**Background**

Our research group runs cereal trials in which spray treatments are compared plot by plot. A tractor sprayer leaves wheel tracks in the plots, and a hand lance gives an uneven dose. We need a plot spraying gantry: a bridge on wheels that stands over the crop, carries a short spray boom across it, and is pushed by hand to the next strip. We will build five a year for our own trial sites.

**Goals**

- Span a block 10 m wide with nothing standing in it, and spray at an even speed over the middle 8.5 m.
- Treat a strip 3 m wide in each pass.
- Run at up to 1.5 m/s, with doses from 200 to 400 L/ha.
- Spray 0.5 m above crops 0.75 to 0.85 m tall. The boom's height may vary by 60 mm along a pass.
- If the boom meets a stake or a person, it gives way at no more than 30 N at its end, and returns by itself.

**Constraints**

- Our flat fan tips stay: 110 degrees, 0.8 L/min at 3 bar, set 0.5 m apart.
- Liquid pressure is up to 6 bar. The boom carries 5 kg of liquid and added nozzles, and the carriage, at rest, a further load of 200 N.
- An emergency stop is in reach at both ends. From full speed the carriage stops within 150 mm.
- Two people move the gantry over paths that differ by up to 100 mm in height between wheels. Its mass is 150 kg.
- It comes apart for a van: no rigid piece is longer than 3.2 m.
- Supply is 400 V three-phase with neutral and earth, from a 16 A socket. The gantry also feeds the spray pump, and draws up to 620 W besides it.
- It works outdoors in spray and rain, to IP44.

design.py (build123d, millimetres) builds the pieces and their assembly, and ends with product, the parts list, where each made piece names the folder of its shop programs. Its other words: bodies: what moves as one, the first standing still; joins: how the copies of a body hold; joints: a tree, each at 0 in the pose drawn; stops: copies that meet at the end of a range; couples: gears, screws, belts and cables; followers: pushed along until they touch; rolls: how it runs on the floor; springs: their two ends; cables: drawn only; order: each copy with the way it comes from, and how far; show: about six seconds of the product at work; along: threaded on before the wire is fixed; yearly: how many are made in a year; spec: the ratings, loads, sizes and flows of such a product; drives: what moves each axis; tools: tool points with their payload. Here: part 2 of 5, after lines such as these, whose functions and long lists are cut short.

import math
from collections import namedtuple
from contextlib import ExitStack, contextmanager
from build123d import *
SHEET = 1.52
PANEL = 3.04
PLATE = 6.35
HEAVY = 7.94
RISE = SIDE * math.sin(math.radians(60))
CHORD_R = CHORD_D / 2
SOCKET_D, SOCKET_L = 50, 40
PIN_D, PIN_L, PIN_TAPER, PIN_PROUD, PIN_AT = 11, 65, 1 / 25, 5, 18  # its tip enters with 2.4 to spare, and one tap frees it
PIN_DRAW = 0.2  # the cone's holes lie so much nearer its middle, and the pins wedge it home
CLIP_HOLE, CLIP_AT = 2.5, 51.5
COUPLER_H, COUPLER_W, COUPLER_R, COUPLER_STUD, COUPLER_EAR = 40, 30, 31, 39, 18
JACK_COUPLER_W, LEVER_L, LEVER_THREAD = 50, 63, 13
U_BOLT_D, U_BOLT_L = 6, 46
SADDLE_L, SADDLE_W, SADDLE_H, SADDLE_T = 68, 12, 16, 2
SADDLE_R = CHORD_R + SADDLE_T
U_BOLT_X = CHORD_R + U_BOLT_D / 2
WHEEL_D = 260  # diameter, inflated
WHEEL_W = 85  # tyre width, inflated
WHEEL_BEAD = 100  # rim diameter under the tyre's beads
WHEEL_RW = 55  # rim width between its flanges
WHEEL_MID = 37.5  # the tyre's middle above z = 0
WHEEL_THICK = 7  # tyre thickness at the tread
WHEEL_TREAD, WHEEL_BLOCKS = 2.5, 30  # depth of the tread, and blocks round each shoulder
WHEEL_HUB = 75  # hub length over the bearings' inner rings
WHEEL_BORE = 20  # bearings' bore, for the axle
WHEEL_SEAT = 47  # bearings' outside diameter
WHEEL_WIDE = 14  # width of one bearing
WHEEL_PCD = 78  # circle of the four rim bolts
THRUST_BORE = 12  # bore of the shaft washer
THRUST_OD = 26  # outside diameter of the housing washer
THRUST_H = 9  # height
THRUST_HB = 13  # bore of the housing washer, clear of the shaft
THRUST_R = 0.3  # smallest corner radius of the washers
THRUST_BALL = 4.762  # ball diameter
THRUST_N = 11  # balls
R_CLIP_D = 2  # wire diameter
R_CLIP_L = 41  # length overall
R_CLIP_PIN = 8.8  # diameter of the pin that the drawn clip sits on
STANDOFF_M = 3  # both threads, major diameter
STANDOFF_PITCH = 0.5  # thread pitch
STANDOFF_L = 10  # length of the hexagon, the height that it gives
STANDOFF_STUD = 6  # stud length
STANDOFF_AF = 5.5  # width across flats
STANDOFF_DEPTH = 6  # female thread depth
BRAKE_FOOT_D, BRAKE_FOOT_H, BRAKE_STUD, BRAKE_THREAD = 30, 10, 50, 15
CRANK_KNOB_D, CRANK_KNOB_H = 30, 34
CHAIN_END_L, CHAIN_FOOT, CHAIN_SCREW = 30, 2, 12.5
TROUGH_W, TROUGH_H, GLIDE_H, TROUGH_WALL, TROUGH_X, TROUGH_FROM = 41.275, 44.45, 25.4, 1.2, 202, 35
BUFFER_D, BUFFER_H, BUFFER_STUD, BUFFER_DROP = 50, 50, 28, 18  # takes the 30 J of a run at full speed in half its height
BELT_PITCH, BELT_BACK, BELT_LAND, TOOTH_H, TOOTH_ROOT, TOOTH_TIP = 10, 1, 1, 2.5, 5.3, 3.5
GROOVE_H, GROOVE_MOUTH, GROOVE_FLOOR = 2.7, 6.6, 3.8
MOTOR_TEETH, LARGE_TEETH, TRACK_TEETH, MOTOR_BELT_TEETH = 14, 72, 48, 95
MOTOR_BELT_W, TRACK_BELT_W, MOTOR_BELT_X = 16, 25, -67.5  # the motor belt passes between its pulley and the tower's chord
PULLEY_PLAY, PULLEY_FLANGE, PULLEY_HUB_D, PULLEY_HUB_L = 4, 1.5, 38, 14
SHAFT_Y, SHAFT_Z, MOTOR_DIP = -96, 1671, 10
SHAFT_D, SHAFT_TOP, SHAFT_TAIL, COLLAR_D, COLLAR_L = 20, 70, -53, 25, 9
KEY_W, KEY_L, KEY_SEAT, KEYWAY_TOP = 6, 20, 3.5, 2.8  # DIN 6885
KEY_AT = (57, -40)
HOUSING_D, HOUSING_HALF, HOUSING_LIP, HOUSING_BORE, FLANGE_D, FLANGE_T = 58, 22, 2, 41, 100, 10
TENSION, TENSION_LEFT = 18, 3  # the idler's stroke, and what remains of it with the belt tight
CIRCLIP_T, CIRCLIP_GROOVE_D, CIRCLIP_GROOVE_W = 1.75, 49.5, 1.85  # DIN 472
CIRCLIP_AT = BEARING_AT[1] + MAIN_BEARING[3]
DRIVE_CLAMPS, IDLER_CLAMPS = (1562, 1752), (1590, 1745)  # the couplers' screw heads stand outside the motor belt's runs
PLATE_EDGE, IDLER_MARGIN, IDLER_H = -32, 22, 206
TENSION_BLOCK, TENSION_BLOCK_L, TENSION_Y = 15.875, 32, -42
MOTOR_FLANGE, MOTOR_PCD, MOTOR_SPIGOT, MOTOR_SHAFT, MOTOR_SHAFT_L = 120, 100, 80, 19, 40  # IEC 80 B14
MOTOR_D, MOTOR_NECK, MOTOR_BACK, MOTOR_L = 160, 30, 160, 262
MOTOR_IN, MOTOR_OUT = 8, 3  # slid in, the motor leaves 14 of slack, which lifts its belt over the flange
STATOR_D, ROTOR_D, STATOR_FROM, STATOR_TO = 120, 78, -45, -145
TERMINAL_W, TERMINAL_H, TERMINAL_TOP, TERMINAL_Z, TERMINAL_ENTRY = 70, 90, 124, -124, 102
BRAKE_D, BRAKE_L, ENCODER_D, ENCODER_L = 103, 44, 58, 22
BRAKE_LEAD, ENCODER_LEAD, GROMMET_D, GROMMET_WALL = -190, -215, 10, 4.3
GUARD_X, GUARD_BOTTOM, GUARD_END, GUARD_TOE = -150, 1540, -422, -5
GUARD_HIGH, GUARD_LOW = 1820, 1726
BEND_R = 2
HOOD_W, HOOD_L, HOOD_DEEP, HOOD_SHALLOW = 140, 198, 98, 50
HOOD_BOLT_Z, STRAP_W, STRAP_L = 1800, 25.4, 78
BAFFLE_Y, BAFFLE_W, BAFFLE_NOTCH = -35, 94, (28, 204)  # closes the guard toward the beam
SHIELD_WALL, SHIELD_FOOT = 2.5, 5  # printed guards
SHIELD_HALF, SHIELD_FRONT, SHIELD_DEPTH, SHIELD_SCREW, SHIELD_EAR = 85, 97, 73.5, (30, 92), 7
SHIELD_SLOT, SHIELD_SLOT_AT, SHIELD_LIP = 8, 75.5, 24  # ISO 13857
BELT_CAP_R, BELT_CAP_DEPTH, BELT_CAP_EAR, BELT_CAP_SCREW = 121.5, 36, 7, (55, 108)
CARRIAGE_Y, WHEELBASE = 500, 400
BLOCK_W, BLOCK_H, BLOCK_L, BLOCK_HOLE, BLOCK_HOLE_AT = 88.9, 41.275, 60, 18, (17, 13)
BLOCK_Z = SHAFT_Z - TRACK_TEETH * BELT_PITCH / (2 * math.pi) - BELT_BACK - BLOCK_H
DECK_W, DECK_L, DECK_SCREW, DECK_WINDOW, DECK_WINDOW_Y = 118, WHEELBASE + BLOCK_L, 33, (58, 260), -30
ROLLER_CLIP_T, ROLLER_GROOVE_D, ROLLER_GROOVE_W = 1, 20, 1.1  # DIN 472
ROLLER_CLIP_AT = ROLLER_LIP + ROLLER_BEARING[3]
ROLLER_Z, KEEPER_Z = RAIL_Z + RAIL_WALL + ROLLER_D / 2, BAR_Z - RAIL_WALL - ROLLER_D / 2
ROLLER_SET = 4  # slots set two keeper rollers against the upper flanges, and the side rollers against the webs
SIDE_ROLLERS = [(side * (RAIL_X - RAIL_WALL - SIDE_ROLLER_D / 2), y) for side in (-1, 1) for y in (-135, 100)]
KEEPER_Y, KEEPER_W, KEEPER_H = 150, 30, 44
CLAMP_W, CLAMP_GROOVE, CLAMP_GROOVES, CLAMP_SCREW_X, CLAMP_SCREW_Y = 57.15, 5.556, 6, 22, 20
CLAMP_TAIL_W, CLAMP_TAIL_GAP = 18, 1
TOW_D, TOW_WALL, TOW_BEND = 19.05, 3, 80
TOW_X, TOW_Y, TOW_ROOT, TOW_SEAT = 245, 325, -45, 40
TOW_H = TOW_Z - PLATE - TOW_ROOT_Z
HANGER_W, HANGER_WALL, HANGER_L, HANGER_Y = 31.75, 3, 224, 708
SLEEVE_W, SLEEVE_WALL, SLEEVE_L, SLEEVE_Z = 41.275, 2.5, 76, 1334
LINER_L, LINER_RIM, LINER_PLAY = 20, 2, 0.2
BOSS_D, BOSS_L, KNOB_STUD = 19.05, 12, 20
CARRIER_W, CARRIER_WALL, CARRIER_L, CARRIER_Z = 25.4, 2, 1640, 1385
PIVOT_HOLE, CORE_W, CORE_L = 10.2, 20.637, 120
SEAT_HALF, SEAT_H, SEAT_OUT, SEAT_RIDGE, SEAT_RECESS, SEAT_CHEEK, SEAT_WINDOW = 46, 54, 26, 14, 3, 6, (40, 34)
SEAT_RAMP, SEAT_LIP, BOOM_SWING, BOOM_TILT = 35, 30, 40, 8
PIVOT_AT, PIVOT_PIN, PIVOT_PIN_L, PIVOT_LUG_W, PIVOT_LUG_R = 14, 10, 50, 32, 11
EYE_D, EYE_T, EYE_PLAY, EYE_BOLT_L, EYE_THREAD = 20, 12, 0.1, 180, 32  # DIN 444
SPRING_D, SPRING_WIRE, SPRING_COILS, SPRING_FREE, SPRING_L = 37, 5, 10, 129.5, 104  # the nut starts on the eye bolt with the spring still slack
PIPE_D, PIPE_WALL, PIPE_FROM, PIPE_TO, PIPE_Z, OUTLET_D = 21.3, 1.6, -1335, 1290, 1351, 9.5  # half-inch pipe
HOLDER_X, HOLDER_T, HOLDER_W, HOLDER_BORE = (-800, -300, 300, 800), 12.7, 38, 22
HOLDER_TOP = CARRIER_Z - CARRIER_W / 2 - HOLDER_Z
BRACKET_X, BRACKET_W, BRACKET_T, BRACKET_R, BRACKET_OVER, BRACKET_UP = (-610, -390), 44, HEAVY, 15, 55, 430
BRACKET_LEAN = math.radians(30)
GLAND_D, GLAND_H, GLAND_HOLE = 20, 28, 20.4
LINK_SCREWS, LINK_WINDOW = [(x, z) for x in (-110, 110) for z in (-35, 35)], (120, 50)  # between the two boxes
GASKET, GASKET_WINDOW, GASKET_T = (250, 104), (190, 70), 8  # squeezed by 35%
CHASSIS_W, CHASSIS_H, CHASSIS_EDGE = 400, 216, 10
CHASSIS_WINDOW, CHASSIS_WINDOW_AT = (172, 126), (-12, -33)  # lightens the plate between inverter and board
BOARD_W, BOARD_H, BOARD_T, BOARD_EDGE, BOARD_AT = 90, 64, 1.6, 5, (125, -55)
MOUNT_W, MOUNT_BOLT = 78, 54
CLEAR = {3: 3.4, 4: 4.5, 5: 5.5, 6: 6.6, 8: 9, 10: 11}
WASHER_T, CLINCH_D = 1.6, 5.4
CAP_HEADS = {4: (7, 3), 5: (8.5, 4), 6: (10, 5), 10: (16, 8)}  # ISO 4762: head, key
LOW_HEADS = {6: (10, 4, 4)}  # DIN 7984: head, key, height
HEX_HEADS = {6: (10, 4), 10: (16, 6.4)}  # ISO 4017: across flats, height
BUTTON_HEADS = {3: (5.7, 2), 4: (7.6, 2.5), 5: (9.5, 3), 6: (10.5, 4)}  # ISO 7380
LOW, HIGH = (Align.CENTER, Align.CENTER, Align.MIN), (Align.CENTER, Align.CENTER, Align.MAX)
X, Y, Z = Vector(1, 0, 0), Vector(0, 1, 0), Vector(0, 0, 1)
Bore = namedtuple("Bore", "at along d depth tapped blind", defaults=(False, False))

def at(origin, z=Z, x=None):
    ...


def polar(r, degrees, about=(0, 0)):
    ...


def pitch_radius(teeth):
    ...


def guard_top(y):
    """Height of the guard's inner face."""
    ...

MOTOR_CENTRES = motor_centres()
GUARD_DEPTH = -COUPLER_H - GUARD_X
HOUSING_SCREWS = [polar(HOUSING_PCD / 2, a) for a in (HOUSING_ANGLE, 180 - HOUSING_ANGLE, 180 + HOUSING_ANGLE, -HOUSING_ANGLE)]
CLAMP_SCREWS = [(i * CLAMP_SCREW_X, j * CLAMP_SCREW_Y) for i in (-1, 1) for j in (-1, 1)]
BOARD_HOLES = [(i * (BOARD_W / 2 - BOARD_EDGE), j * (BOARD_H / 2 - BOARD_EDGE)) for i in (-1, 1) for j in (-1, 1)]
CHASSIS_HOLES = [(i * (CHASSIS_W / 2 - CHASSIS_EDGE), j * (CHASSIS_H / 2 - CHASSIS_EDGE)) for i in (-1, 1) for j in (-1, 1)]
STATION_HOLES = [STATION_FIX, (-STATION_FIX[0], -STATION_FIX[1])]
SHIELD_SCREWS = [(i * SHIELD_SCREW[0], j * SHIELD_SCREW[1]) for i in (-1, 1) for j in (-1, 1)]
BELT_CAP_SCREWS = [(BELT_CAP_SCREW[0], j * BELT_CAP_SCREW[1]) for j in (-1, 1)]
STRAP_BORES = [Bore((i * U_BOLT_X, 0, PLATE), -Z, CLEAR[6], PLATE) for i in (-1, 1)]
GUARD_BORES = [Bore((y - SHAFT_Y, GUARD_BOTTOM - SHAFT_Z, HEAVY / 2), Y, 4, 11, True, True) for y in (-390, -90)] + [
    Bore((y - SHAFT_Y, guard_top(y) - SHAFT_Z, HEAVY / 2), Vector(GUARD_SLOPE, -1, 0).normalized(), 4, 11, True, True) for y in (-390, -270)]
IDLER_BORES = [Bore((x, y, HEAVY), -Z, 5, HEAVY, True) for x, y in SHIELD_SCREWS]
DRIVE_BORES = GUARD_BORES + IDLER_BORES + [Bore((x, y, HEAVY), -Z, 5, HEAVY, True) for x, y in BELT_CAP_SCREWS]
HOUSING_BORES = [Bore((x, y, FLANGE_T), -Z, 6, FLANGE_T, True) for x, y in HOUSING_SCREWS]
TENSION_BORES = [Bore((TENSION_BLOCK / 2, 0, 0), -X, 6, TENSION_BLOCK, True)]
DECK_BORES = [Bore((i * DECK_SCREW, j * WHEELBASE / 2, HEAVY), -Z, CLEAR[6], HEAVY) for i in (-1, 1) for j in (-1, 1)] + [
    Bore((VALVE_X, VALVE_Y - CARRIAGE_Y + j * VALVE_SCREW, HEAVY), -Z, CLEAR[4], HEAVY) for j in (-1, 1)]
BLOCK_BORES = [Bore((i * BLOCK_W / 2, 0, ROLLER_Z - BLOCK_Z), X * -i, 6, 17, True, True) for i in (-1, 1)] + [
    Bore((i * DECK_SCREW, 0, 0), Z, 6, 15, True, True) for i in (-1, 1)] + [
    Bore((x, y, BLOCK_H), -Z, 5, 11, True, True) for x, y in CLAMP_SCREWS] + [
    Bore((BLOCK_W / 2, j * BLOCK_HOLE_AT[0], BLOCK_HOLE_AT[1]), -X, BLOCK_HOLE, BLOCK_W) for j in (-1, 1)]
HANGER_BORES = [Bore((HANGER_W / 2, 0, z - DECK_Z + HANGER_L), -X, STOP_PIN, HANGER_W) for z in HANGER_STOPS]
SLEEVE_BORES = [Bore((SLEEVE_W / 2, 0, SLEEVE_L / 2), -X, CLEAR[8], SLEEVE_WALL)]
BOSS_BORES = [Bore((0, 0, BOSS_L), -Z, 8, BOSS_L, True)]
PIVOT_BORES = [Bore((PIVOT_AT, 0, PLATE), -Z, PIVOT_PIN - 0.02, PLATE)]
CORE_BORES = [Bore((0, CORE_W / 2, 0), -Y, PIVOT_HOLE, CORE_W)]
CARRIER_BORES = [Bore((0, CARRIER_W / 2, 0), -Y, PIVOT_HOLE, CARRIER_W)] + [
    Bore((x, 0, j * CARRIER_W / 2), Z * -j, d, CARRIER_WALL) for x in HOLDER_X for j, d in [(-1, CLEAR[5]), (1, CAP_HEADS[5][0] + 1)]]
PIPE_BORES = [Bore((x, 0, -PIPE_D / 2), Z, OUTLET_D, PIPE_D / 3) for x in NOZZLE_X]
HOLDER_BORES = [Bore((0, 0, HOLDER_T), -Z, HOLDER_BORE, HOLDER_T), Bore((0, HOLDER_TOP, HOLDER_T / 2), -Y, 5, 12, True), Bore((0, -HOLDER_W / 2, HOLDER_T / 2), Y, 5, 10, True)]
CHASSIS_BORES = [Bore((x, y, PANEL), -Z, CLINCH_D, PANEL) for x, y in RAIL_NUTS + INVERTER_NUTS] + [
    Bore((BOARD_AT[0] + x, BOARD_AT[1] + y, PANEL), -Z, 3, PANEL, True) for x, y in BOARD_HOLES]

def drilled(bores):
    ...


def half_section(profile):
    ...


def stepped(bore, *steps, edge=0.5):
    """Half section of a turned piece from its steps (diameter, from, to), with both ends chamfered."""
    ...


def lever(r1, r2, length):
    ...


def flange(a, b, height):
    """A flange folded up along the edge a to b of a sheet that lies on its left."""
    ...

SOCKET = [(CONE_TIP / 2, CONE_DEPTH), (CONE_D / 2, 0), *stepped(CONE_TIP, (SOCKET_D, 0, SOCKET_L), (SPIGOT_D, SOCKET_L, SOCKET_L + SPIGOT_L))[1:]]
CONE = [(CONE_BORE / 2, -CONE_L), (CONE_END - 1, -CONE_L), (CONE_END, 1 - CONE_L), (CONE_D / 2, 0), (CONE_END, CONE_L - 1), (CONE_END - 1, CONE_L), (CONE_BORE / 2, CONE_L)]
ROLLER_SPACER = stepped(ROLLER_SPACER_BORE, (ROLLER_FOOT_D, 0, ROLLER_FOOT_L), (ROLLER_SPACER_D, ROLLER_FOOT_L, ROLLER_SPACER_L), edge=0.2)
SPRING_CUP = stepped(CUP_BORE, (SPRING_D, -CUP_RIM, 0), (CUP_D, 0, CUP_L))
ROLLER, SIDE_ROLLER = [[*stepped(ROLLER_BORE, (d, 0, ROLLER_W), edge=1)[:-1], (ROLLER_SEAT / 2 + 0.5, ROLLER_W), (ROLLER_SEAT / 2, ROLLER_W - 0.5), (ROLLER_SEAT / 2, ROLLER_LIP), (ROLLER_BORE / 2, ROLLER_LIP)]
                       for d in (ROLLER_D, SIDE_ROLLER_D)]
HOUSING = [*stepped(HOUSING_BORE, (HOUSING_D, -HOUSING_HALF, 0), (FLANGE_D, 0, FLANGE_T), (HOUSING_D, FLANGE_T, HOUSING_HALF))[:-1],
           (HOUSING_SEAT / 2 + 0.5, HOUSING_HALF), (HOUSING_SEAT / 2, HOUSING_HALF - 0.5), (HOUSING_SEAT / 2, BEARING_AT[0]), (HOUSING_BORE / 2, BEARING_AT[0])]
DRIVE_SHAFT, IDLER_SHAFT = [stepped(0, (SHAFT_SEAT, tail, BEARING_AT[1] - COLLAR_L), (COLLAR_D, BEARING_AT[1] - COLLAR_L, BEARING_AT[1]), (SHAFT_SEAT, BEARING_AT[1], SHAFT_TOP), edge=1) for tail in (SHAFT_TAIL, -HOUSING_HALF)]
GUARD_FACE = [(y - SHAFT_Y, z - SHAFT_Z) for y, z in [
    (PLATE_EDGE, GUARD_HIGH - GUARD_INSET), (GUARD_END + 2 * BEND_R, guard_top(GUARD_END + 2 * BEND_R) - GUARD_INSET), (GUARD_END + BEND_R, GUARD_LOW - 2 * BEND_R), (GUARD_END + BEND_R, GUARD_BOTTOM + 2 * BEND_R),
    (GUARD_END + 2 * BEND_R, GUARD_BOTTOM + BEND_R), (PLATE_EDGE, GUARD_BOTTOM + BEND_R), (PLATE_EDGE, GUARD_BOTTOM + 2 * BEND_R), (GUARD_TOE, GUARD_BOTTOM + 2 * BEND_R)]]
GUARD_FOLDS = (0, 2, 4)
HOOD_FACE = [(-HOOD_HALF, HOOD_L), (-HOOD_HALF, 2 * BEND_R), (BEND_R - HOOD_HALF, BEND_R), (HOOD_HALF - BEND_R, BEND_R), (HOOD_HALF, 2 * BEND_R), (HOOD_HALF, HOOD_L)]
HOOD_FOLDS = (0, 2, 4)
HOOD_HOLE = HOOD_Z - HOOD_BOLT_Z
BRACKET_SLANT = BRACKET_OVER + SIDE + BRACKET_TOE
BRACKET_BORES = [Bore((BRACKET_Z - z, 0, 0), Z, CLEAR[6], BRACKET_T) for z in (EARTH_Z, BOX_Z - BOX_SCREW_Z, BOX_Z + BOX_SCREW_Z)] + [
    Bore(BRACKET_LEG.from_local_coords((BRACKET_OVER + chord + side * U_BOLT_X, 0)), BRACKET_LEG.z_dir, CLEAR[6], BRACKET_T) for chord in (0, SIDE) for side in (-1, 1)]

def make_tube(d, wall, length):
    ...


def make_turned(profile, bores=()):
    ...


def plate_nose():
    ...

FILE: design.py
def make_drive_plate():
    corners = [(PLATE_EDGE, GUARD_HIGH), (GUARD_END + 1, guard_top(GUARD_END + 1)), (GUARD_END + 1, GUARD_BOTTOM), (PLATE_EDGE, GUARD_BOTTOM)]
    with BuildPart() as plate:
        with BuildSketch() as outline:
            Polygon(*[(y - SHAFT_Y, z - SHAFT_Z) for y, z in corners], align=None)
            fillet(outline.vertices(), 6)
            add(plate_nose())
            Circle(HOUSING_D / 2 + 0.3, mode=Mode.SUBTRACT)
            with Locations(*HOUSING_SCREWS):
                Circle(CLEAR[6] / 2, mode=Mode.SUBTRACT)
            with Locations(*[(-RISE - SHAFT_Y, z - SHAFT_Z) for z in DRIVE_CLAMPS]):
                Circle(CLEAR[10] / 2, mode=Mode.SUBTRACT)
            with Locations(polar(MOTOR_CENTRES, 180 + MOTOR_DIP, ((MOTOR_IN - MOTOR_OUT) / 2, 0))):  # the motor slides to take and to tighten its belt
                SlotCenterToCenter(MOTOR_IN + MOTOR_OUT, MOTOR_SPIGOT + 0.6, mode=Mode.SUBTRACT)
                with PolarLocations(MOTOR_PCD / 2, 4, 45, rotate=False):
                    SlotCenterToCenter(MOTOR_IN + MOTOR_OUT, CLEAR[6], mode=Mode.SUBTRACT)
        extrude(amount=HEAVY)
        add(drilled(DRIVE_BORES), mode=Mode.SUBTRACT)
    return plate.part


def make_idler_plate():
    back = -RISE - IDLER_MARGIN
    with BuildPart() as plate:
        with BuildSketch():
            with Locations(((back + PLATE_EDGE) / 2 - SHAFT_Y, 0)):
                RectangleRounded(PLATE_EDGE - back, IDLER_H, 10)
            add(plate_nose())
            with Locations((TENSION / 2 - TENSION_LEFT, 0)):
                SlotCenterToCenter(TENSION, HOUSING_D + 0.6, mode=Mode.SUBTRACT)
                with Locations(*HOUSING_SCREWS):
                    SlotCenterToCenter(TENSION, CLEAR[6], mode=Mode.SUBTRACT)
            with Locations(*[(-RISE - SHAFT_Y, z - SHAFT_Z) for z in IDLER_CLAMPS]):
                Circle(CLEAR[10] / 2, mode=Mode.SUBTRACT)
        extrude(amount=HEAVY)
        add(drilled(IDLER_BORES), mode=Mode.SUBTRACT)
    return plate.part


def make_tension_block():
    with BuildPart() as block:
        Box(TENSION_BLOCK, TENSION_BLOCK_L, TENSION_BLOCK)
        add(drilled(TENSION_BORES), mode=Mode.SUBTRACT)
    return block.part


def make_bearing_housing():
    with BuildPart() as housing:
        revolve(half_section(HOUSING), Axis.Z)
        with Locations((0, 0, CIRCLIP_AT)):
            Cylinder(CIRCLIP_GROOVE_D / 2, CIRCLIP_GROOVE_W, align=LOW, mode=Mode.SUBTRACT)
        add(drilled(HOUSING_BORES), mode=Mode.SUBTRACT)
    return housing.part


def keyed_shaft(profile, keys):
    with BuildPart() as shaft:
        revolve(half_section(profile), Axis.Z)
        with BuildSketch(Plane.ZX.offset(SHAFT_D / 2 - KEY_SEAT)):
            with Locations(*[(z, 0) for z in keys]):
                SlotOverall(KEY_L, KEY_W)
        extrude(amount=KEY_W, mode=Mode.SUBTRACT)
    return shaft.part


def make_drive_shaft():
    return keyed_shaft(DRIVE_SHAFT, KEY_AT)


def make_idler_shaft():
    return keyed_shaft(IDLER_SHAFT, KEY_AT[:1])


def make_guard():
    with BuildPart() as guard:
        with BuildSketch():
            Polygon(*GUARD_FACE, align=None)
        extrude(amount=SHEET)
        for k in GUARD_FOLDS:
            add(flange(GUARD_FACE[k], GUARD_FACE[k + 1], GUARD_DEPTH))
        with Locations(*[at((*bore.at[:2], GUARD_DEPTH - HEAVY / 2), bore.along) for bore in GUARD_BORES]):
            Cylinder(CLEAR[4] / 2, 4 * SHEET, mode=Mode.SUBTRACT)
    return guard.part


def make_guard_baffle():
    """x runs from the guard's face toward the drive plate; the notch passes over the large pulley."""
    with BuildPart() as baffle:
        with BuildSketch() as outline:
            with Locations((0, GUARD_BOTTOM - SHAFT_Z)):
                Rectangle(BAFFLE_W, guard_top(BAFFLE_Y) - GUARD_BOTTOM, align=Align.MIN)
            with Locations((BAFFLE_W, 0)):
                Rectangle(*BAFFLE_NOTCH, align=(Align.MAX, Align.CENTER), mode=Mode.SUBTRACT)
            fillet(outline.vertices(), BEND_R + 1)
        extrude(amount=SHEET)
    return baffle.part


def make_belt_cap():
    """Covers the large pulley where it stands out of the guard."""
    edge = PLATE_EDGE - SHAFT_Y
    with BuildPart() as cap:
        Cylinder(BELT_CAP_R, BELT_CAP_DEPTH, align=LOW)
        with Locations((0, 0, SHIELD_FOOT)):
            Cylinder(BELT_CAP_R - SHIELD_WALL, BELT_CAP_DEPTH - SHIELD_FOOT - SHIELD_WALL, align=LOW, mode=Mode.SUBTRACT)
        split(bisect_by=Plane.YZ.offset(edge))
        with BuildSketch():
            with Locations((BELT_CAP_SCREW[0] - BELT_CAP_EAR, 0)):
                RectangleRounded(edge - BELT_CAP_SCREW[0] + BELT_CAP_EAR, 2 * (BELT_CAP_SCREW[1] + BELT_CAP_EAR), BELT_CAP_EAR, align=(Align.MIN, Align.CENTER))
            Circle(FLANGE_D / 2 + 2, mode=Mode.SUBTRACT)
            with Locations(*BELT_CAP_SCREWS):
                Circle(CLEAR[5] / 2, mode=Mode.SUBTRACT)
        extrude(amount=SHIELD_FOOT)
    return cap.part


def make_pulley_guard():
    """Stands on the plate and shuts the track pulley in all round; the belt leaves through two narrow slots."""
    lip = SHIELD_SLOT_AT - SHIELD_SLOT / 2 - SHIELD_WALL
    with BuildPart() as guard:
        with BuildSketch():
            RectangleRounded(2 * (SHIELD_SCREW[0] + SHIELD_EAR), 2 * (SHIELD_SCREW[1] + SHIELD_EAR), 5)
            with Locations(*SHIELD_SCREWS):
                Circle(CLEAR[5] / 2, mode=Mode.SUBTRACT)
        extrude(amount=SHIELD_FOOT)
        for inset, mode in [(0, Mode.ADD), (SHIELD_WALL, Mode.SUBTRACT)]:
            with BuildSketch():
                Circle(SHIELD_HALF - inset)
                Rectangle(SHIELD_FRONT - inset, 2 * (SHIELD_HALF - inset), align=(Align.MIN, Align.CENTER))
            extrude(amount=SHIELD_DEPTH - inset, mode=mode)
        for middle, width, mode in [((lip + SHIELD_HALF) / 2, SHIELD_HALF - lip, Mode.ADD), (SHIELD_SLOT_AT, SHIELD_SLOT, Mode.SUBTRACT)]:
            with BuildSketch():
                with Locations((SHIELD_FRONT, -middle), (SHIELD_FRONT, middle)):
                    Rectangle(SHIELD_LIP, width, align=(Align.MAX, Align.CENTER))
            extrude(amount=SHIELD_DEPTH - SHIELD_WALL, mode=mode)
    return guard.part


def make_hood():
    with BuildPart() as hood:
        with BuildSketch():
            Polygon(*HOOD_FACE, align=None)
        extrude(amount=SHEET)
        for k in HOOD_FOLDS:
            add(flange(HOOD_FACE[k], HOOD_FACE[k + 1], HOOD_DEEP))
        split(bisect_by=Plane((0, 2 * BEND_R, HOOD_DEEP), z_dir=(0, HOOD_DEEP - HOOD_SHALLOW, HOOD_L - 2 * BEND_R)), keep=Keep.BOTTOM)
        with Locations(*[at((side * U_BOLT_X, 0, HOOD_HOLE), Y) for side in (-1, 1)]):
            Cylinder(CLEAR[6] / 2, 4 * SHEET, mode=Mode.SUBTRACT)
    return hood.part


def make_backing_strap():
    with BuildPart() as strap:
        Box(STRAP_L, STRAP_W, PLATE, align=LOW)
        add(drilled(STRAP_BORES), mode=Mode.SUBTRACT)
    return strap.part


# Carriage and boom

def make_carriage_deck():
    with BuildPart() as deck:
        with BuildSketch():
            RectangleRounded(DECK_W, DECK_L, 10)
            with Locations((0, DECK_WINDOW_Y)):
                RectangleRounded(*DECK_WINDOW, 20, mode=Mode.SUBTRACT)
            with Locations(*SIDE_ROLLERS):
                SlotCenterToCenter(ROLLER_SET, CLEAR[6], mode=Mode.SUBTRACT)
        extrude(amount=HEAVY)
        add(drilled(DECK_BORES), mode=Mode.SUBTRACT)
    return deck.part


def make_keeper_lug():
    with BuildPart() as lug:
        with BuildSketch() as outline:
            Rectangle(KEEPER_H, KEEPER_W, align=(Align.MIN, Align.CENTER))
            fillet(outline.vertices().group_by(Axis.X)[-1], 8)
            with Locations((KEEPER_Z - BLOCK_Z, 0)):
                SlotCenterToCenter(ROLLER_SET, CLEAR[6], mode=Mode.SUBTRACT)
        extrude(amount=PLATE)
    return lug.part


def make_axle_block():
    with BuildPart() as block:
        Box(BLOCK_W, BLOCK_L, BLOCK_H, align=LOW)
        add(drilled(BLOCK_BORES), mode=Mode.SUBTRACT)
    return block.part


def make_belt_clamp():
    """Its grooves take six teeth of the belt. The tails of both clamps meet, and keep a limit sensor covered all the way into the buffer."""
    with BuildPart() as clamp:
        with BuildSketch() as outline:
            Rectangle(CLAMP_W, BLOCK_L + BELT_PITCH / 2)
            Rectangle(CLAMP_TAIL_W, (WHEELBASE - CLAMP_TAIL_GAP) / 2, align=(Align.CENTER, Align.MIN))
            fillet(outline.vertices(), 2)
        extrude(amount=PLATE)
        with BuildSketch(Plane.XY.offset(PLATE)):
            with GridLocations(0, BELT_PITCH, 1, CLAMP_GROOVES):
                SlotCenterToCenter(TRACK_BELT_W + 1, CLAMP_GROOVE)
        extrude(amount=-GROOVE_H, mode=Mode.SUBTRACT)
        with Locations(*CLAMP_SCREWS):
            Hole(CLEAR[5] / 2)
    return clamp.part


def make_tow_arm():
    """Reaches from under the deck round the track and the trough, and tows the drag chain."""
    with BuildPart() as arm:
        with BuildLine() as path:
            FilletPolyline((TOW_ROOT, 0), (TOW_X, 0), (TOW_X, TOW_H), radius=TOW_BEND)
        with BuildSketch(Plane.YZ.offset(TOW_ROOT)):
            Circle(TOW_D / 2)
            Circle(TOW_D / 2 - TOW_WALL, mode=Mode.SUBTRACT)
        sweep(path=path.line)
    return arm.part


def make_chain_seat():
    with BuildPart() as seat:
        with BuildSketch():
            with Locations((-TOW_SEAT / 2 - 2, 0)):
                RectangleRounded(TOW_X + TOW_D / 2 - TROUGH_X + TOW_SEAT / 2 + 7, TOW_SEAT, 4, align=(Align.MIN, Align.CENTER))
            with GridLocations(2 * CHAIN_SCREW, 0, 2, 1):
                Circle(CLEAR[4] / 2, mode=Mode.SUBTRACT)
        extrude(amount=PLATE)
    return seat.part


def grooved_roller(profile):
    with BuildPart() as roller:
        revolve(half_section(profile), Axis.Z)
        with Locations((0, 0, ROLLER_CLIP_AT)):
            Cylinder(ROLLER_GROOVE_D / 2, ROLLER_GROOVE_W, align=LOW, mode=Mode.SUBTRACT)
    return roller.part


def make_roller():
    return grooved_roller(ROLLER)


def make_side_roller():
    return grooved_roller(SIDE_ROLLER)


def make_roller_spacer():
    return make_turned(ROLLER_SPACER)


def square_tube(width, wall, length, bores, plane=Plane.XY):
    with BuildPart() as tube:
        with BuildSketch(plane):
            Rectangle(width, width)
            Rectangle(width - 2 * wall, width - 2 * wall, mode=Mode.SUBTRACT)
        extrude(amount=length)
        add(drilled(bores), mode=Mode.SUBTRACT)
    return tube.part


def make_hanger():
    return square_tube(HANGER_W, HANGER_WALL, HANGER_L, HANGER_BORES)


def make_boom_sleeve():
    return square_tube(SLEEVE_W, SLEEVE_WALL, SLEEVE_L, SLEEVE_BORES)


def make_boom_carrier():
    return square_tube(CARRIER_W, CARRIER_WALL, CARRIER_L, CARRIER_BORES, Plane.YZ.offset(-CARRIER_L / 2))


def make_knob_boss():
    with BuildPart() as boss:
        Cylinder(BOSS_D / 2, BOSS_L, align=LOW)
        add(drilled(BOSS_BORES), mode=Mode.SUBTRACT)
    return boss.part


def make_sleeve_liner():
    outside, inside = SLEEVE_W - 2 * SLEEVE_WALL - 0.1, HANGER_W + 2 * LINER_PLAY
    with BuildPart() as liner:
        with BuildSketch():
            RectangleRounded(outside, outside, 1.5)
        extrude(amount=LINER_L)
        Box(SLEEVE_W, SLEEVE_W, LINER_RIM, align=HIGH)
        Box(inside, inside, 2 * LINER_L, mode=Mode.SUBTRACT)
        chamfer(liner.edges().group_by(Axis.Z)[0] + liner.edges().group_by(Axis.Z)[-1], 0.5)
    return liner.part


def make_pivot_lug():
    with BuildPart() as lug:
        with BuildSketch():
            add(lever(PIVOT_LUG_W / 2, PIVOT_LUG_R, PIVOT_AT))
            split(bisect_by=Plane.YZ)
        extrude(amount=PLATE)
        add(drilled(PIVOT_BORES), mode=Mode.SUBTRACT)
    return lug.part


def make_boom_seat():
    """Its back lies on the sleeve at z = 0. Each notch has a floor that squares the boom, two ramps that level it, and a lip that ends its tilt."""
    floor, half, face, tilt = CARRIER_W / 2, SEAT_H / 2, SEAT_OUT - SEAT_RECESS, math.radians(BOOM_TILT)
    mouth = SEAT_HALF * math.tan(tilt) + floor / math.cos(tilt)
    upper, lower = [SEAT_OUT + (y - floor) * math.tan(math.radians(SEAT_RAMP)) for y in (mouth, mouth + 1)]
    cheek = SLEEVE_W / 2 + SEAT_CHEEK
    with BuildPart() as seat:
        with BuildSketch(Plane.XZ):
            Polygon((0, -SEAT_CHEEK), (cheek, -SEAT_CHEEK), (SEAT_HALF, face / 2), (SEAT_HALF, face), (0, face), align=None)
        extrude(amount=half, both=True)
        with BuildSketch(Plane.YZ.offset(SEAT_HALF)):
            Polygon((-half, face), (half, face), (half, SEAT_OUT + SEAT_LIP), (mouth, SEAT_OUT + SEAT_LIP), (mouth, upper), (floor, SEAT_OUT), (-floor, SEAT_OUT), (-mouth - 1, lower), align=None)
        extrude(amount=-SEAT_RIDGE)
        mirror(about=Plane.YZ)
        Box(SLEEVE_W + LINER_PLAY, SEAT_H, SEAT_CHEEK, align=HIGH, mode=Mode.SUBTRACT)
        with BuildSketch():
            RectangleRounded(*SEAT_WINDOW, 3)
        extrude(amount=face, mode=Mode.SUBTRACT)
        with Locations(at((0, 0, PIVOT_AT), Y)):
            Hole(PIVOT_HOLE / 2)
    return seat.part


def make_spring_cup():
    return make_turned(SPRING_CUP)


def make_boom_spring():
    return make_tube(SPRING_D, SPRING_WIRE, SPRING_L)


def make_carrier_core():
    """Fills the carrier where it slides and turns on the eye bolt."""
    with BuildPart() as core:
        Box(CORE_L, CORE_W, CORE_W)
        add(drilled(CORE_BORES), mode=Mode.SUBTRACT)
    return core.part


def make_spray_pipe():
    with BuildPart() as pipe:
        with BuildSketch(Plane.YZ.offset(PIPE_FROM)):
            Circle(PIPE_D / 2)
            Circle(PIPE_D / 2 - PIPE_WALL, mode=Mode.SUBTRACT)
        extrude(amount=PIPE_TO - PIPE_FROM)
        add(drilled(PIPE_BORES), mode=Mode.SUBTRACT)
    return pipe.part


def make_pipe_holder():
    with BuildPart() as holder:
        with BuildSketch():
            Circle(HOLDER_W / 2)
            Rectangle(HOLDER_W, HOLDER_TOP, align=(Align.CENTER, Align.MIN))
        extrude(amount=HOLDER_T)
        add(drilled(HOLDER_BORES), mode=Mode.SUBTRACT)
    return holder.part


# Controls

def make_box_bracket():
    """Its upright runs along -x from the bend; its slanted leg lies on two chords of the base."""
    lean = math.degrees(BRACKET_LEAN)
    centre = (0, BRACKET_R + BRACKET_T)
    outer, inner = polar(BRACKET_R + BRACKET_T, lean - 90, centre), polar(BRACKET_R, lean - 90, centre)
    with BuildPart() as bracket:
        with BuildSketch(Plane.XZ):
            with BuildLine():
                Polyline((0, BRACKET_T), (-BRACKET_UP, BRACKET_T), (-BRACKET_UP, 0), (0, 0))
                CenterArc(centre, BRACKET_R + BRACKET_T, -90, lean)
                Polyline(outer, polar(BRACKET_SLANT, lean, outer), polar(BRACKET_SLANT, lean, inner), inner)
                CenterArc(centre, BRACKET_R, -90, lean)
            make_face()
        extrude(amount=BRACKET_W / 2, both=True)
        add(drilled(BRACKET_BORES), mode=Mode.SUBTRACT)
    return bracket.part


def make_box_gasket():
    with BuildPart() as gasket:
        with BuildSketch():
            RectangleRounded(*GASKET, 8)
            RectangleRounded(*GASKET_WINDOW, 8, mode=Mode.SUBTRACT)
            with Locations(*LINK_SCREWS):
                Circle(6, mode=Mode.SUBTRACT)
        extrude(amount=GASKET_T)
    return gasket.part


def make_tube_mount():
    with BuildPart() as mount:
        with BuildSketch():
            with Locations((0, -MOUNT_W / 2)):
                RectangleRounded(MOUNT_W, MOUNT_BOLT + (MOUNT_W + STRAP_W) / 2, 5, align=(Align.CENTER, Align.MIN))
            with Locations((-U_BOLT_X, MOUNT_BOLT), (U_BOLT_X, MOUNT_BOLT)):
                Circle(CLEAR[6] / 2, mode=Mode.SUBTRACT)
            with Locations(*STATION_HOLES):
                Circle(CLEAR[4] / 2, mode=Mode.SUBTRACT)
        extrude(amount=PANEL)
    return mount.part


def make_chassis_plate():
    with BuildPart() as plate:
        with BuildSketch():
            RectangleRounded(CHASSIS_W, CHASSIS_H, 5)
            with Locations(CHASSIS_WINDOW_AT):
                RectangleRounded(*CHASSIS_WINDOW, 5, mode=Mode.SUBTRACT)
            with Locations(*CHASSIS_HOLES):
                Circle(CLEAR[4] / 2, mode=Mode.SUBTRACT)
        extrude(amount=PANEL)
        add(drilled(CHASSIS_BORES), mode=Mode.SUBTRACT)
    return plate.part


def make_driver_board():
    with BuildPart() as board:
        with BuildSketch():
            Rectangle(BOARD_W, BOARD_H)
            with Locations(*BOARD_HOLES):
                Circle(1.6, mode=Mode.SUBTRACT)
        extrude(amount=BOARD_T)
    return board.part


# Bought parts: truss couplers, fasteners and bearings

def pin_taper(more=0):
    profile = [(0, PIN_PROUD - PIN_L), ((PIN_D - PIN_L * PIN_TAPER) / 2 + more, PIN_PROUD - PIN_L), (PIN_D / 2 + more, PIN_PROUD), (0, PIN_PROUD)]
    return Solid.revolve(half_section(profile).face(), 360, Axis.Z)


def make_socket():
    with BuildPart() as socket:
        revolve(half_section(SOCKET), Axis.Z)
        with Locations(at((SOCKET_D / 2, 0, PIN_AT), X, Y)):
            add(pin_taper(), mode=Mode.SUBTRACT)
    return socket.part


def make_cone():
    with BuildPart() as cone:
        revolve(half_section(CONE), Axis.Z)
        with Locations(*[at((SOCKET_D / 2, 0, side * (PIN_AT - PIN_DRAW)), X, Y) for side in (-1, 1)]):
            add(pin_taper(PIN_DRAW), mode=Mode.SUBTRACT)
    return cone.part


def make_truss_pin():
    with BuildPart() as pin:
        add(pin_taper())
        chamfer(pin.edges().filter_by(GeomType.CIRCLE), 1)
        with Locations(at((0, 0, -CLIP_AT), X)):
            Hole(CLIP_HOLE / 2)
    return pin.part


def hexagon(across, z=0):
    with BuildSketch(Plane.XY.offset(z)) as outline:
        RegularPolygon(across / 2, 6, major_radius=False)
    return outline.sketch


def make_cap_screw(d, length, low=False):
    head, key, height = LOW_HEADS[d] if low else (*CAP_HEADS[d], d)
    with BuildPart() as screw:
        revolve(half_section(stepped(0, (d, -length, 0), (head, 0, height))), Axis.Z)
        extrude(hexagon(key, height), amount=-0.55 * height, mode=Mode.SUBTRACT)
    return screw.part

def make_button_screw(d, length):
    head, key = BUTTON_HEADS[d]
    with BuildPart() as screw:
        with BuildSketch(Plane.XZ):
            with BuildLine():
                rim = Polyline((0.42 * d, 0.55 * d), (0, 0.55 * d), (0, -length), (d / 2 - 0.4, -length), (d / 2, 0.4 - length), (d / 2, 0), (head / 2, 0), (head / 2, 0.08 * d))
                RadiusArc(rim @ 1, rim @ 0, -d)
            make_face()
        revolve(axis=Axis.Z)
        extrude(hexagon(key, 0.55 * d), amount=-0.35 * d, mode=Mode.SUBTRACT)
    return screw.part


def make_hex_screw(d, length):
    across, height = HEX_HEADS[d]
    with BuildPart() as bolt:
        extrude(hexagon(across), amount=height)
        Cylinder(d / 2, length, align=HIGH)
    return bolt.part


def make_set_screw():
    with BuildPart() as screw:
        revolve(half_section(stepped(0, (5, -8, 0))), Axis.Z)
        extrude(hexagon(2.5), amount=-3, mode=Mode.SUBTRACT)
    return screw.part


def make_nut(d, across, height, collar=0):
    with BuildPart() as nut:
        extrude(hexagon(across), amount=height)
        if collar:
            Cylinder(0.46 * across, height + collar, align=LOW)
        Hole(d / 2)
    return nut.part


def make_wing_nut():
    with BuildPart() as nut:
        Cone(8, 6.5, 10.4, align=LOW)
        with BuildSketch(Plane.XZ) as wing:
            Polygon((5, 3), (9, 4), (20, 15), (19, 20.8), (12, 20.8), (5, 10), align=None)
            fillet(wing.vertices().sort_by(Axis.X)[-3:], 3)
            mirror(about=Plane.YZ)
        extrude(amount=1.6, both=True)
        Hole(4)
    return nut.part


def make_clamping_lever():
    """Lifted, its handle turns free of the nut; drawn as one piece."""
    with BuildPart() as handle:
        revolve(half_section(stepped(0, (13.5, 0, 4.5), (18.5, 4.5, 26), edge=1)), Axis.Z)
        with BuildSketch(Plane.XZ) as arm:
            Polygon((6, 13), (LEVER_L, 32), (LEVER_L, 39), (6, 24), align=None)
            fillet(arm.vertices().group_by(Axis.X)[-1], 3)
        extrude(amount=5, both=True)
        Cylinder(4, LEVER_THREAD, align=LOW, mode=Mode.SUBTRACT)
    return handle.part


def make_eye_bolt():
    """Its eye lies round the y axis."""
    with BuildPart() as bolt:
        revolve(half_section(stepped(0, (10, 0, EYE_BOLT_L), edge=1)), Axis.Z)
        with Locations(at((0, 0, 0), Y)):
            Cylinder(EYE_D / 2, EYE_T)
            Hole(PIVOT_PIN / 2 + 0.03)
    return bolt.part


def make_u_bolt():
    """Round a tube along y, legs down."""
    with BuildPart() as bolt:
        with BuildLine(Plane.XZ) as path:
            Line((-U_BOLT_X, -U_BOLT_L), (-U_BOLT_X, 0))
            ThreePointArc((-U_BOLT_X, 0), (0, U_BOLT_X), (U_BOLT_X, 0))
            Line((U_BOLT_X, 0), (U_BOLT_X, -U_BOLT_L))
        with BuildSketch(Plane((-U_BOLT_X, 0, -U_BOLT_L))):
            Circle(U_BOLT_D / 2)
        sweep(path=path.line)
    return bolt.part


def make_u_bolt_saddle():
    """Cradles the tube out to the U-bolt's legs, so that their pull doesn't bend the plate."""
    with BuildPart() as saddle:
        with BuildSketch(Plane.XZ):
            with Locations((0, -SADDLE_R)):
                Rectangle(SADDLE_L, SADDLE_H, align=(Align.CENTER, Align.MIN))
            Circle(CHORD_R, mode=Mode.SUBTRACT)
        extrude(amount=SADDLE_W / 2, both=True)
        with GridLocations(2 * U_BOLT_X, 0, 2, 1):
            Hole(CLEAR[6] / 2)
    return saddle.part


def make_coupler_saddle(tube, width, stud):
    """Round a tube along y, with its tapped base down and its swing bolt up."""
    with BuildPart() as saddle:
        with BuildSketch(Plane.XZ):
            Polygon((-17, -COUPLER_H), (17, -COUPLER_H), (31, -14), (COUPLER_STUD + 8, -12), (COUPLER_STUD + 8, -1), (-COUPLER_R, -1), (-COUPLER_R - 6, -7), (-30, -16), align=None)
            with Locations((-COUPLER_R - 5, -1)):
                Circle(7)
            Circle(tube / 2, mode=Mode.SUBTRACT)
        extrude(amount=width / 2, both=True)
        with Locations((-COUPLER_R - 5, 0, 0)):
            Box(20, width / 2, 16, mode=Mode.SUBTRACT)  # takes the strap's knuckle
        with Locations((COUPLER_STUD, 0, -1)):
            Cylinder(4, COUPLER_EAR + stud + 1, align=LOW)
        with Locations((0, 0, -COUPLER_H)):
            Cylinder(5, COUPLER_H / 2, align=LOW, mode=Mode.SUBTRACT)
    return saddle.part


def make_coupler_strap(tube, width):
    with BuildPart() as strap:
        with BuildSketch(Plane.XZ):
            Circle(COUPLER_R)
            Rectangle(COUPLER_STUD + 9, COUPLER_EAR, align=Align.MIN)
            with Locations((0, 7)):
                Rectangle(4 * COUPLER_R, 2 * COUPLER_R, align=(Align.CENTER, Align.MAX), mode=Mode.SUBTRACT)
            Circle(tube / 2, mode=Mode.SUBTRACT)
        extrude(amount=width / 2, both=True)
        with BuildSketch(Plane.XZ):
            with Locations((-COUPLER_R - 2, 5)):
                SlotCenterToCenter(13, 11, rotation=64)
        extrude(amount=width / 4, both=True)
        with BuildSketch():
            SlotCenterPoint((COUPLER_STUD + 10, 0), (COUPLER_STUD, 0), CLEAR[8])
        extrude(amount=COUPLER_EAR, mode=Mode.SUBTRACT)
    return strap.part


def make_inner_ring(size):
    return make_tube(size[1], (size[1] - size[0]) / 2, size[3])


def make_outer_ring(size):
    return make_turned(stepped(size[1] + 0.2, (size[2], 0, size[3]), edge=0.3))


def make_circlip(groove, thickness, width, lug):
    with BuildPart() as clip:
        with BuildSketch():
            Circle(groove / 2)
            with Locations((width / 4, 0)):
                Circle(groove / 2 - 0.75 * width, mode=Mode.SUBTRACT)
            with Locations(*[(math.sqrt((groove / 2 - 0.55 * lug) ** 2 - lug ** 2), side * lug) for side in (-1, 1)]):
                Circle(lug / 2)
                Circle(lug / 5, mode=Mode.SUBTRACT)
            Rectangle(groove, 1.25 * lug, align=(Align.MIN, Align.CENTER), mode=Mode.SUBTRACT)
        extrude(amount=thickness)
    return clip.part


def make_key():
    with BuildPart() as key:
        with BuildSketch():
            SlotOverall(KEY_L, KEY_W)
        extrude(amount=KEY_W)
    return key.part


def make_spring_pin(d, length):
    with BuildPart() as pin:
        revolve(half_section(stepped(0.6 * d, (d, -length, 0), edge=0.4)), Axis.Z)
        Box(0.5, d, 2 * length, align=(Align.CENTER, Align.MAX, Align.CENTER), mode=Mode.SUBTRACT)
    return pin.part


def make_clinch_nut():
    return make_turned(stepped(4, (CLINCH_D, -0.9, 0), (7.9, 0, 2), edge=0.1))


def make_crank_knob():
    with BuildPart() as knob:
        Cone(CRANK_KNOB_D / 3, CRANK_KNOB_D / 2, CRANK_KNOB_H, align=LOW)
        fillet(knob.edges().sort_by(Axis.Z)[-1], 8)
        Cylinder(4, 8, align=HIGH)
    return knob.part


def make_star_knob():
    with BuildPart() as knob:
        with BuildSketch(Plane.XY.offset(13)) as star:
            Circle(20)
            with PolarLocations(22.4, 7):
                Circle(6, mode=Mode.SUBTRACT)
            fillet(star.vertices(), 2.4)
        extrude(amount=13)
        revolve(half_section(stepped(0, (8, -KNOB_STUD, 0), (14, 0, 14))), Axis.Z)
    return knob.part


def make_brake_foot():
    return make_turned(stepped(0, (BRAKE_FOOT_D, -BRAKE_FOOT_H, 0), (8, 0, BRAKE_STUD), edge=1))


def make_brake_knob():
    """The star knob, tapped instead of with a stud."""
    with BuildPart() as knob:
        add(make_star_knob())
        Cylinder(5, KNOB_STUD + 1, align=HIGH, mode=Mode.SUBTRACT)
        Cylinder(4, BRAKE_THREAD, align=LOW, mode=Mode.SUBTRACT)
    return knob.part


def make_buffer():
    return make_turned(stepped(0, (10, -BUFFER_STUD, 0), (BUFFER_D, 0, BUFFER_H)))


# Bought parts: wheel, thrust bearing, R-clip and standoff

def make_wheel_rim():
    with BuildPart() as rim:
        with Locations((0, 0, WHEEL_MID)):
            Cylinder(WHEEL_BEAD / 2, WHEEL_RW + 5)
        with Locations((0, 0, WHEEL_MID + WHEEL_RW / 2 + 1.25), (0, 0, WHEEL_MID - WHEEL_RW / 2 - 1.25)):
            Cylinder(WHEEL_BEAD / 2 + 11, 2.5)  # flanges
        with Locations((0, 0, WHEEL_MID)):
            Cylinder(WHEEL_BEAD / 2 - 2.5, WHEEL_RW + 5, mode=Mode.SUBTRACT)
            Cylinder(WHEEL_BEAD / 2 - 2, 4)  # the two halves meet here
            Cylinder(WHEEL_SEAT / 2 + 2.5, WHEEL_HUB - 2)
            with PolarLocations(WHEEL_PCD / 2, 4, 45):
                Cylinder(4, 24)  # M8 bolts and nuts
            Cylinder(WHEEL_SEAT / 2 - 2, WHEEL_HUB, mode=Mode.SUBTRACT)
        with BuildSketch(Plane.XY.offset(WHEEL_MID - 8)):
            with PolarLocations(WHEEL_PCD / 2, 4, 45):
                RegularPolygon(7.5, 6)
        extrude(amount=16)
        with Locations((0, 0, 1 + WHEEL_WIDE / 2), (0, 0, WHEEL_HUB - 1 - WHEEL_WIDE / 2)):
            Cylinder(WHEEL_SEAT / 2, WHEEL_WIDE, mode=Mode.SUBTRACT)  # bearing seats
        with Locations(Location((WHEEL_BEAD / 2, 0, WHEEL_MID + 9), (0, 90, 0))):
            Cylinder(4.5, 12, mode=Mode.SUBTRACT)  # valve hole
    return rim.part


def make_wheel_bearings():
    with BuildPart() as bearings:
        with Locations((0, 0, WHEEL_HUB / 2)):
            Cylinder(WHEEL_BORE / 2 + 2.5, WHEEL_HUB)  # inner rings and the spacer tube between them
        with Locations((0, 0, 1 + WHEEL_WIDE / 2), (0, 0, WHEEL_HUB - 1 - WHEEL_WIDE / 2)):
            Cylinder(WHEEL_SEAT / 2, WHEEL_WIDE)
        with Locations((0, 0, WHEEL_HUB / 2)):
            Cylinder(WHEEL_BORE / 2, WHEEL_HUB, mode=Mode.SUBTRACT)
    return bearings.part


def make_wheel_tyre():
    middle, tall = (WHEEL_D + WHEEL_BEAD) / 4, (WHEEL_D - WHEEL_BEAD) / 4
    with BuildPart() as tyre:
        with BuildSketch(Plane.XZ):
            with Locations((middle, WHEEL_MID)):
                RectangleRounded(2 * tall, WHEEL_W, tall * 0.94)
            with Locations((WHEEL_BEAD / 2 + 8, WHEEL_MID)):
                Rectangle(16, WHEEL_RW)
            with Locations((middle, WHEEL_MID)):
                RectangleRounded(2 * (tall - WHEEL_THICK), WHEEL_W - WHEEL_THICK * 1.4, (tall - WHEEL_THICK) * 0.94, mode=Mode.SUBTRACT)
            with Locations((WHEEL_BEAD / 2 + 8, WHEEL_MID)):
                Rectangle(20, WHEEL_RW - 26, mode=Mode.SUBTRACT)  # open between the beads
            with Locations((WHEEL_BEAD / 2 + 4, WHEEL_MID + WHEEL_RW), (WHEEL_BEAD / 2 + 4, WHEEL_MID - WHEEL_RW)):
                Rectangle(16, WHEEL_RW, mode=Mode.SUBTRACT)  # room for the rim's flanges
            with Locations(*[(WHEEL_D / 2 - WHEEL_TREAD - k * k * WHEEL_W * 0.004, WHEEL_MID + k * WHEEL_W * 0.07) for k in (-3, -1, 1, 3)]):
                Rectangle(8, 2.5, align=(Align.MIN, Align.CENTER), mode=Mode.SUBTRACT)  # tread grooves
        revolve(axis=Axis.Z)
        with BuildPart(mode=Mode.PRIVATE) as notch:  # cross grooves part the shoulders into blocks
            with BuildSketch(Plane.XZ):
                with Locations((middle, WHEEL_MID)):
                    Rectangle(2 * tall, 0.86 * WHEEL_W, align=(Align.MIN, Align.CENTER))
                    RectangleRounded(2 * (tall - WHEEL_TREAD), WHEEL_W - 2 * WHEEL_TREAD, tall * 0.94 - WHEEL_TREAD, mode=Mode.SUBTRACT)
                    Rectangle(WHEEL_D, 0.14 * WHEEL_W, mode=Mode.SUBTRACT)
            extrude(amount=2.5, both=True)
        with PolarLocations(0, WHEEL_BLOCKS):
            add(notch.part, mode=Mode.SUBTRACT)
    return tyre.part


def make_wheel_tube():
    middle, tall = (WHEEL_D + WHEEL_BEAD) / 4, (WHEEL_D - WHEEL_BEAD) / 4 - WHEEL_THICK - 0.4
    wide, bend = WHEEL_W / 2 - WHEEL_THICK * 0.7 - 0.4, WHEEL_BEAD / 2 - 10
    with BuildPart() as tube:
        with Locations(Location((middle - tall - (middle - tall - bend) / 2 + 0.5, 0, WHEEL_MID + 9), (0, 90, 0))):
            Cylinder(4, middle - tall - bend + 5)  # valve, through the rim
        with Locations((bend, 0, WHEEL_MID + 20)):
            Cylinder(4, 30)  # bent out to the side, with its cap
        with BuildSketch(Plane.XZ):
            with Locations((middle, WHEEL_MID)):
                RectangleRounded(2 * tall, 2 * wide, tall * 0.94)
        revolve(axis=Axis.Z)
        with BuildSketch(Plane.XZ):
            with Locations((middle, WHEEL_MID)):
                RectangleRounded(2 * tall - 4, 2 * wide - 4, tall * 0.94 - 2)
        revolve(axis=Axis.Z, mode=Mode.SUBTRACT)
    return tube.part


def thrust_helper(bore, outside):
    with BuildPart() as washer:
        Cylinder(outside / 2, (THRUST_H - 0.55 * THRUST_BALL) / 2, align=(Align.CENTER, Align.CENTER, Align.MIN))
        Cylinder(bore / 2, THRUST_H, mode=Mode.SUBTRACT)
        fillet(washer.edges().filter_by(GeomType.CIRCLE).group_by(Axis.Z)[0], THRUST_R)
        with Locations((0, 0, THRUST_H / 2 + 0.02 * THRUST_BALL - 0.02)):
            Torus((THRUST_BORE + THRUST_OD) / 4, 0.52 * THRUST_BALL, mode=Mode.SUBTRACT)  # the groove that the balls run in
    return washer.part


def make_thrust_housing_washer():
    return thrust_helper(THRUST_HB, THRUST_OD)


def make_thrust_balls():
    with BuildPart() as balls:
        Cylinder((THRUST_BORE + THRUST_OD) / 4 + 0.58 * THRUST_BALL, 0.35 * THRUST_BALL)  # the cage
        Cylinder((THRUST_BORE + THRUST_OD) / 4 - 0.58 * THRUST_BALL, THRUST_H, mode=Mode.SUBTRACT)
        with PolarLocations((THRUST_BORE + THRUST_OD) / 4, THRUST_N):
            Sphere(THRUST_BALL / 2)
    return Pos(0, 0, THRUST_H / 2) * balls.part


def make_thrust_shaft_washer():
    return Location((0, 0, THRUST_H), (180, 0, 0)) * thrust_helper(THRUST_BORE, THRUST_OD - 0.2)


def make_r_clip():
    grip = (R_CLIP_PIN + R_CLIP_D) / 2 + 0.05  # the wire's middle, round the pin
    loop, bend = 2.4 * R_CLIP_D, 2 * R_CLIP_D
    # the bends before and behind the pin have their centres at (-x, y) and (x, y); the loop's is at (back, loop)
    y = 3.2 * R_CLIP_D
    x = math.sqrt((grip + bend) ** 2 - y ** 2)
    back = -x - math.sqrt((bend + loop) ** 2 - (y - loop) ** 2)
    f, g = loop / (loop + bend), grip / (grip + bend)
    tip = R_CLIP_L + back - loop - R_CLIP_D / 2
    with BuildPart() as clip:
        with BuildLine() as wire:
            Line((tip, 0), (back, 0))
            a = TangentArc((back, 0), (back + f * (-x - back), loop + f * (y - loop)), tangent=(-1, 0))
            b = TangentArc(a @ 1, (-g * x, g * y), tangent=a % 1)
            c = TangentArc(b @ 1, (g * x, g * y), tangent=b % 1)
            TangentArc(c @ 1, (x + 0.77 * bend, y - 0.64 * bend), tangent=c % 1)  # the lip
        with BuildSketch(Plane((tip, 0, 0), z_dir=(-1, 0, 0))):
            Circle(R_CLIP_D / 2)
        sweep(path=wire.line)
        chamfer(clip.faces().filter_by(Plane.YZ).sort_by(Axis.X)[-1].edges(), 0.2 * R_CLIP_D)
    return clip.part


def make_standoff():
    up, down = (Align.CENTER, Align.CENTER, Align.MIN), (Align.CENTER, Align.CENTER, Align.MAX)
    with BuildPart() as standoff:
        Cylinder(0.59 * STANDOFF_AF, STANDOFF_L, align=up)
        chamfer(standoff.edges().filter_by(GeomType.CIRCLE), 0.08 * STANDOFF_AF)  # turned ends, which cut the hexagon's corners
        with BuildSketch():
            RegularPolygon(STANDOFF_AF / 2, 6, major_radius=False, rotation=30)
        extrude(amount=STANDOFF_L, mode=Mode.INTERSECT)
        with Locations((0, 0, STANDOFF_L)):
            Cylinder(STANDOFF_M / 2, STANDOFF_DEPTH, align=down, mode=Mode.SUBTRACT)  # female thread, at its major diameter
        Cylinder(STANDOFF_M / 2 - 0.65 * STANDOFF_PITCH, 1.5 * STANDOFF_PITCH, align=down)  # undercut
        with Locations((0, 0, -1.5 * STANDOFF_PITCH)):
            Cylinder(STANDOFF_M / 2, STANDOFF_STUD - 1.5 * STANDOFF_PITCH, align=down)  # stud
        chamfer(standoff.edges().group_by(Axis.Z)[0], 0.6 * STANDOFF_PITCH)
    return standoff.part


# Bought parts: motor and belts

def make_motor_housing():
    with BuildPart() as housing:
        with BuildSketch(Plane.XY.offset(-MOTOR_NECK)):
            Circle(0.43 * MOTOR_D)
            with PolarLocations(0.44 * MOTOR_D, 30):
                Rectangle(0.09 * MOTOR_D, 3)
        extrude(amount=MOTOR_NECK - MOTOR_BACK)
        revolve(half_section(stepped(0, (MOTOR_D - 8, -MOTOR_NECK - 14, -MOTOR_NECK), (MOTOR_FLANGE, -MOTOR_NECK, 0), (MOTOR_SPIGOT, 0, 3))), Axis.Z)
        with BuildSketch(Plane.ZX.offset(TERMINAL_TOP)):  # terminal box
            with Locations((TERMINAL_Z, 0)):
                RectangleRounded(TERMINAL_W, TERMINAL_H, 6)
        extrude(amount=0.35 * MOTOR_D - TERMINAL_TOP)
        with Locations((0, 0, STATOR_FROM)):
            Cylinder(STATOR_D / 2, STATOR_FROM - STATOR_TO, align=HIGH, mode=Mode.SUBTRACT)
        with PolarLocations(MOTOR_PCD / 2, 4, 45):
            Cylinder(3, 14, align=HIGH, mode=Mode.SUBTRACT)
        with Locations((0, TERMINAL_ENTRY, TERMINAL_Z)):
            Cylinder(GLAND_D / 2, TERMINAL_H, rotation=(0, 90, 0), align=LOW, mode=Mode.SUBTRACT)
            Box(TERMINAL_H - 16, 38, TERMINAL_W - 8, mode=Mode.SUBTRACT)
            Box(16, 38, 40)  # terminal board
        Hole(MOTOR_SHAFT / 2 + 0.05)
    return housing.part


def make_motor_stator():
    return make_turned(stepped(ROTOR_D + 0.6, (STATOR_D - 12, STATOR_TO + 2, STATOR_TO + 18), (STATOR_D, STATOR_TO + 18, STATOR_FROM - 18), (STATOR_D - 12, STATOR_FROM - 18, STATOR_FROM - 2), edge=4))


def make_motor_rotor():
    """Shaft, cage, key and fan."""
    with BuildPart() as rotor:
        revolve(half_section(stepped(0, (MOTOR_SHAFT, 10 - MOTOR_L, STATOR_TO + 14), (ROTOR_D, STATOR_TO + 14, STATOR_FROM - 14), (MOTOR_SHAFT, STATOR_FROM - 14, MOTOR_SHAFT_L), edge=1)), Axis.Z)
        with Locations((0, MOTOR_SHAFT / 2 - KEY_SEAT + KEY_W / 2, MOTOR_SHAFT_L / 2)):
            Box(KEY_W, KEY_W, 30)
        with Locations((0, 0, 21 - MOTOR_L)):
            Cylinder(16, 18)
            with PolarLocations(38, 7):
                Box(50, 2.5, 18)
    return rotor.part


def make_motor_brake():
    back = -MOTOR_BACK - BRAKE_L
    return make_turned(stepped(MOTOR_SHAFT + 0.2, (BRAKE_D, back, back + 30), (BRAKE_D - 22, back + 30, back + 37), (BRAKE_D, back + 37, -MOTOR_BACK)))


def make_motor_encoder():
    return make_turned(stepped(MOTOR_SHAFT + 0.2, (ENCODER_D, -MOTOR_BACK - BRAKE_L - ENCODER_L, -MOTOR_BACK - BRAKE_L)))


def make_motor_cowl():
    with BuildPart() as cowl:
        with Locations((0, 0, -MOTOR_L)):
            Cylinder(MOTOR_D / 2, MOTOR_L - MOTOR_BACK, align=LOW)
        fillet(cowl.edges().group_by(Axis.Z)[0], 18)
        offset(amount=-4, openings=cowl.faces().sort_by(Axis.Z)[-1])
        with BuildSketch(Plane.XY.offset(-MOTOR_L)):  # air grille
            for r in (56, 46, 36, 26, 16):
                Circle(r + 3)
                Circle(r - 3, mode=Mode.SUBTRACT)
            with PolarLocations(0, 3):
                Rectangle(MOTOR_D, 6, mode=Mode.SUBTRACT)
        extrude(amount=5, mode=Mode.SUBTRACT)
        add(drilled([Bore((-MOTOR_D / 2, 0, z), X, GROMMET_D, 6) for z in (BRAKE_LEAD, ENCODER_LEAD)]), mode=Mode.SUBTRACT)
    return cowl.part


def set_screw_height(belt_width):
    return (belt_width + PULLEY_PLAY + PULLEY_HUB_L + PULLEY_FLANGE) / 2


def toothed_pulley(teeth, belt_width, bore, flanged):
    r, half = pitch_radius(teeth) - BELT_LAND, (belt_width + PULLEY_PLAY) / 2
    with BuildPart() as pulley:
        with BuildSketch():
            Circle(r)
            with PolarLocations(r, teeth):
                Polygon((-GROOVE_H, GROOVE_FLOOR / 2), (-GROOVE_H, -GROOVE_FLOOR / 2), (0.1, -GROOVE_MOUTH / 2), (0.1, GROOVE_MOUTH / 2), align=None, mode=Mode.SUBTRACT)
        extrude(amount=half, both=True)
        if flanged:
            with Locations((0, 0, half + PULLEY_FLANGE / 2), (0, 0, -half - PULLEY_FLANGE / 2)):
                Cylinder(r + 3, PULLEY_FLANGE)
        if r > PULLEY_HUB_D:  # a web between hub and rim
            with Locations((0, 0, half + 3), (0, 0, -half - 3)):
                Cylinder(r - 10, 2 * half, mode=Mode.SUBTRACT)
            with Locations((0, 0, half)):
                Cylinder(PULLEY_HUB_D / 2, 2 * half if flanged else half, align=HIGH)
        with Locations((0, 0, half)):
            Cylinder(PULLEY_HUB_D / 2, PULLEY_HUB_L, align=LOW)
        Hole(bore / 2)
        Box(KEY_W, bore / 2 + KEYWAY_TOP, 4 * (half + PULLEY_HUB_L), align=(Align.CENTER, Align.MIN, Align.CENTER), mode=Mode.SUBTRACT)
        with Locations(at((0, 0, set_screw_height(belt_width)), Y)):
            Cylinder(2.5, PULLEY_HUB_D / 2, align=LOW, mode=Mode.SUBTRACT)
    return pulley.part


def make_motor_pulley():
    return toothed_pulley(MOTOR_TEETH, MOTOR_BELT_W, MOTOR_SHAFT, True)


def make_large_pulley():
    return toothed_pulley(LARGE_TEETH, MOTOR_BELT_W, SHAFT_D, False)


def make_track_pulley():
    return toothed_pulley(TRACK_TEETH, TRACK_BELT_W, SHAFT_D, True)


def toothed_belt(first, second, centres, width):
    """Round two pulleys that have a groove on the x axis. Only the teeth in mesh are drawn."""
    r1, r2 = pitch_radius(first), pitch_radius(second)
    turn = math.degrees(math.acos((r1 - r2) / centres))
    meshed = [(0, r1, a) for k in range(first) if turn + 2 < (a := 360 * k / first) < 358 - turn]
    meshed += [(centres, r2, a) for k in range(-second, second) if abs(a := 360 * k / second) < turn - 2]
    with BuildPart() as belt:
        with BuildSketch():
            add(lever(r1 + BELT_BACK, r2 + BELT_BACK, centres))
            add(lever(r1 - BELT_LAND, r2 - BELT_LAND, centres), mode=Mode.SUBTRACT)
            with Locations(*[Location(polar(r - BELT_LAND, a, (x, 0)), a) for x, r, a in meshed]):
                Polygon((-TOOTH_H, TOOTH_TIP / 2), (-TOOTH_H, -TOOTH_TIP / 2), (0.1, -TOOTH_ROOT / 2), (0.1, TOOTH_ROOT / 2), align=None)
        extrude(amount=width / 2, both=True)
    return belt.part


def make_motor_belt():
    return toothed_belt(LARGE_TEETH, MOTOR_TEETH, MOTOR_CENTRES, MOTOR_BELT_W)
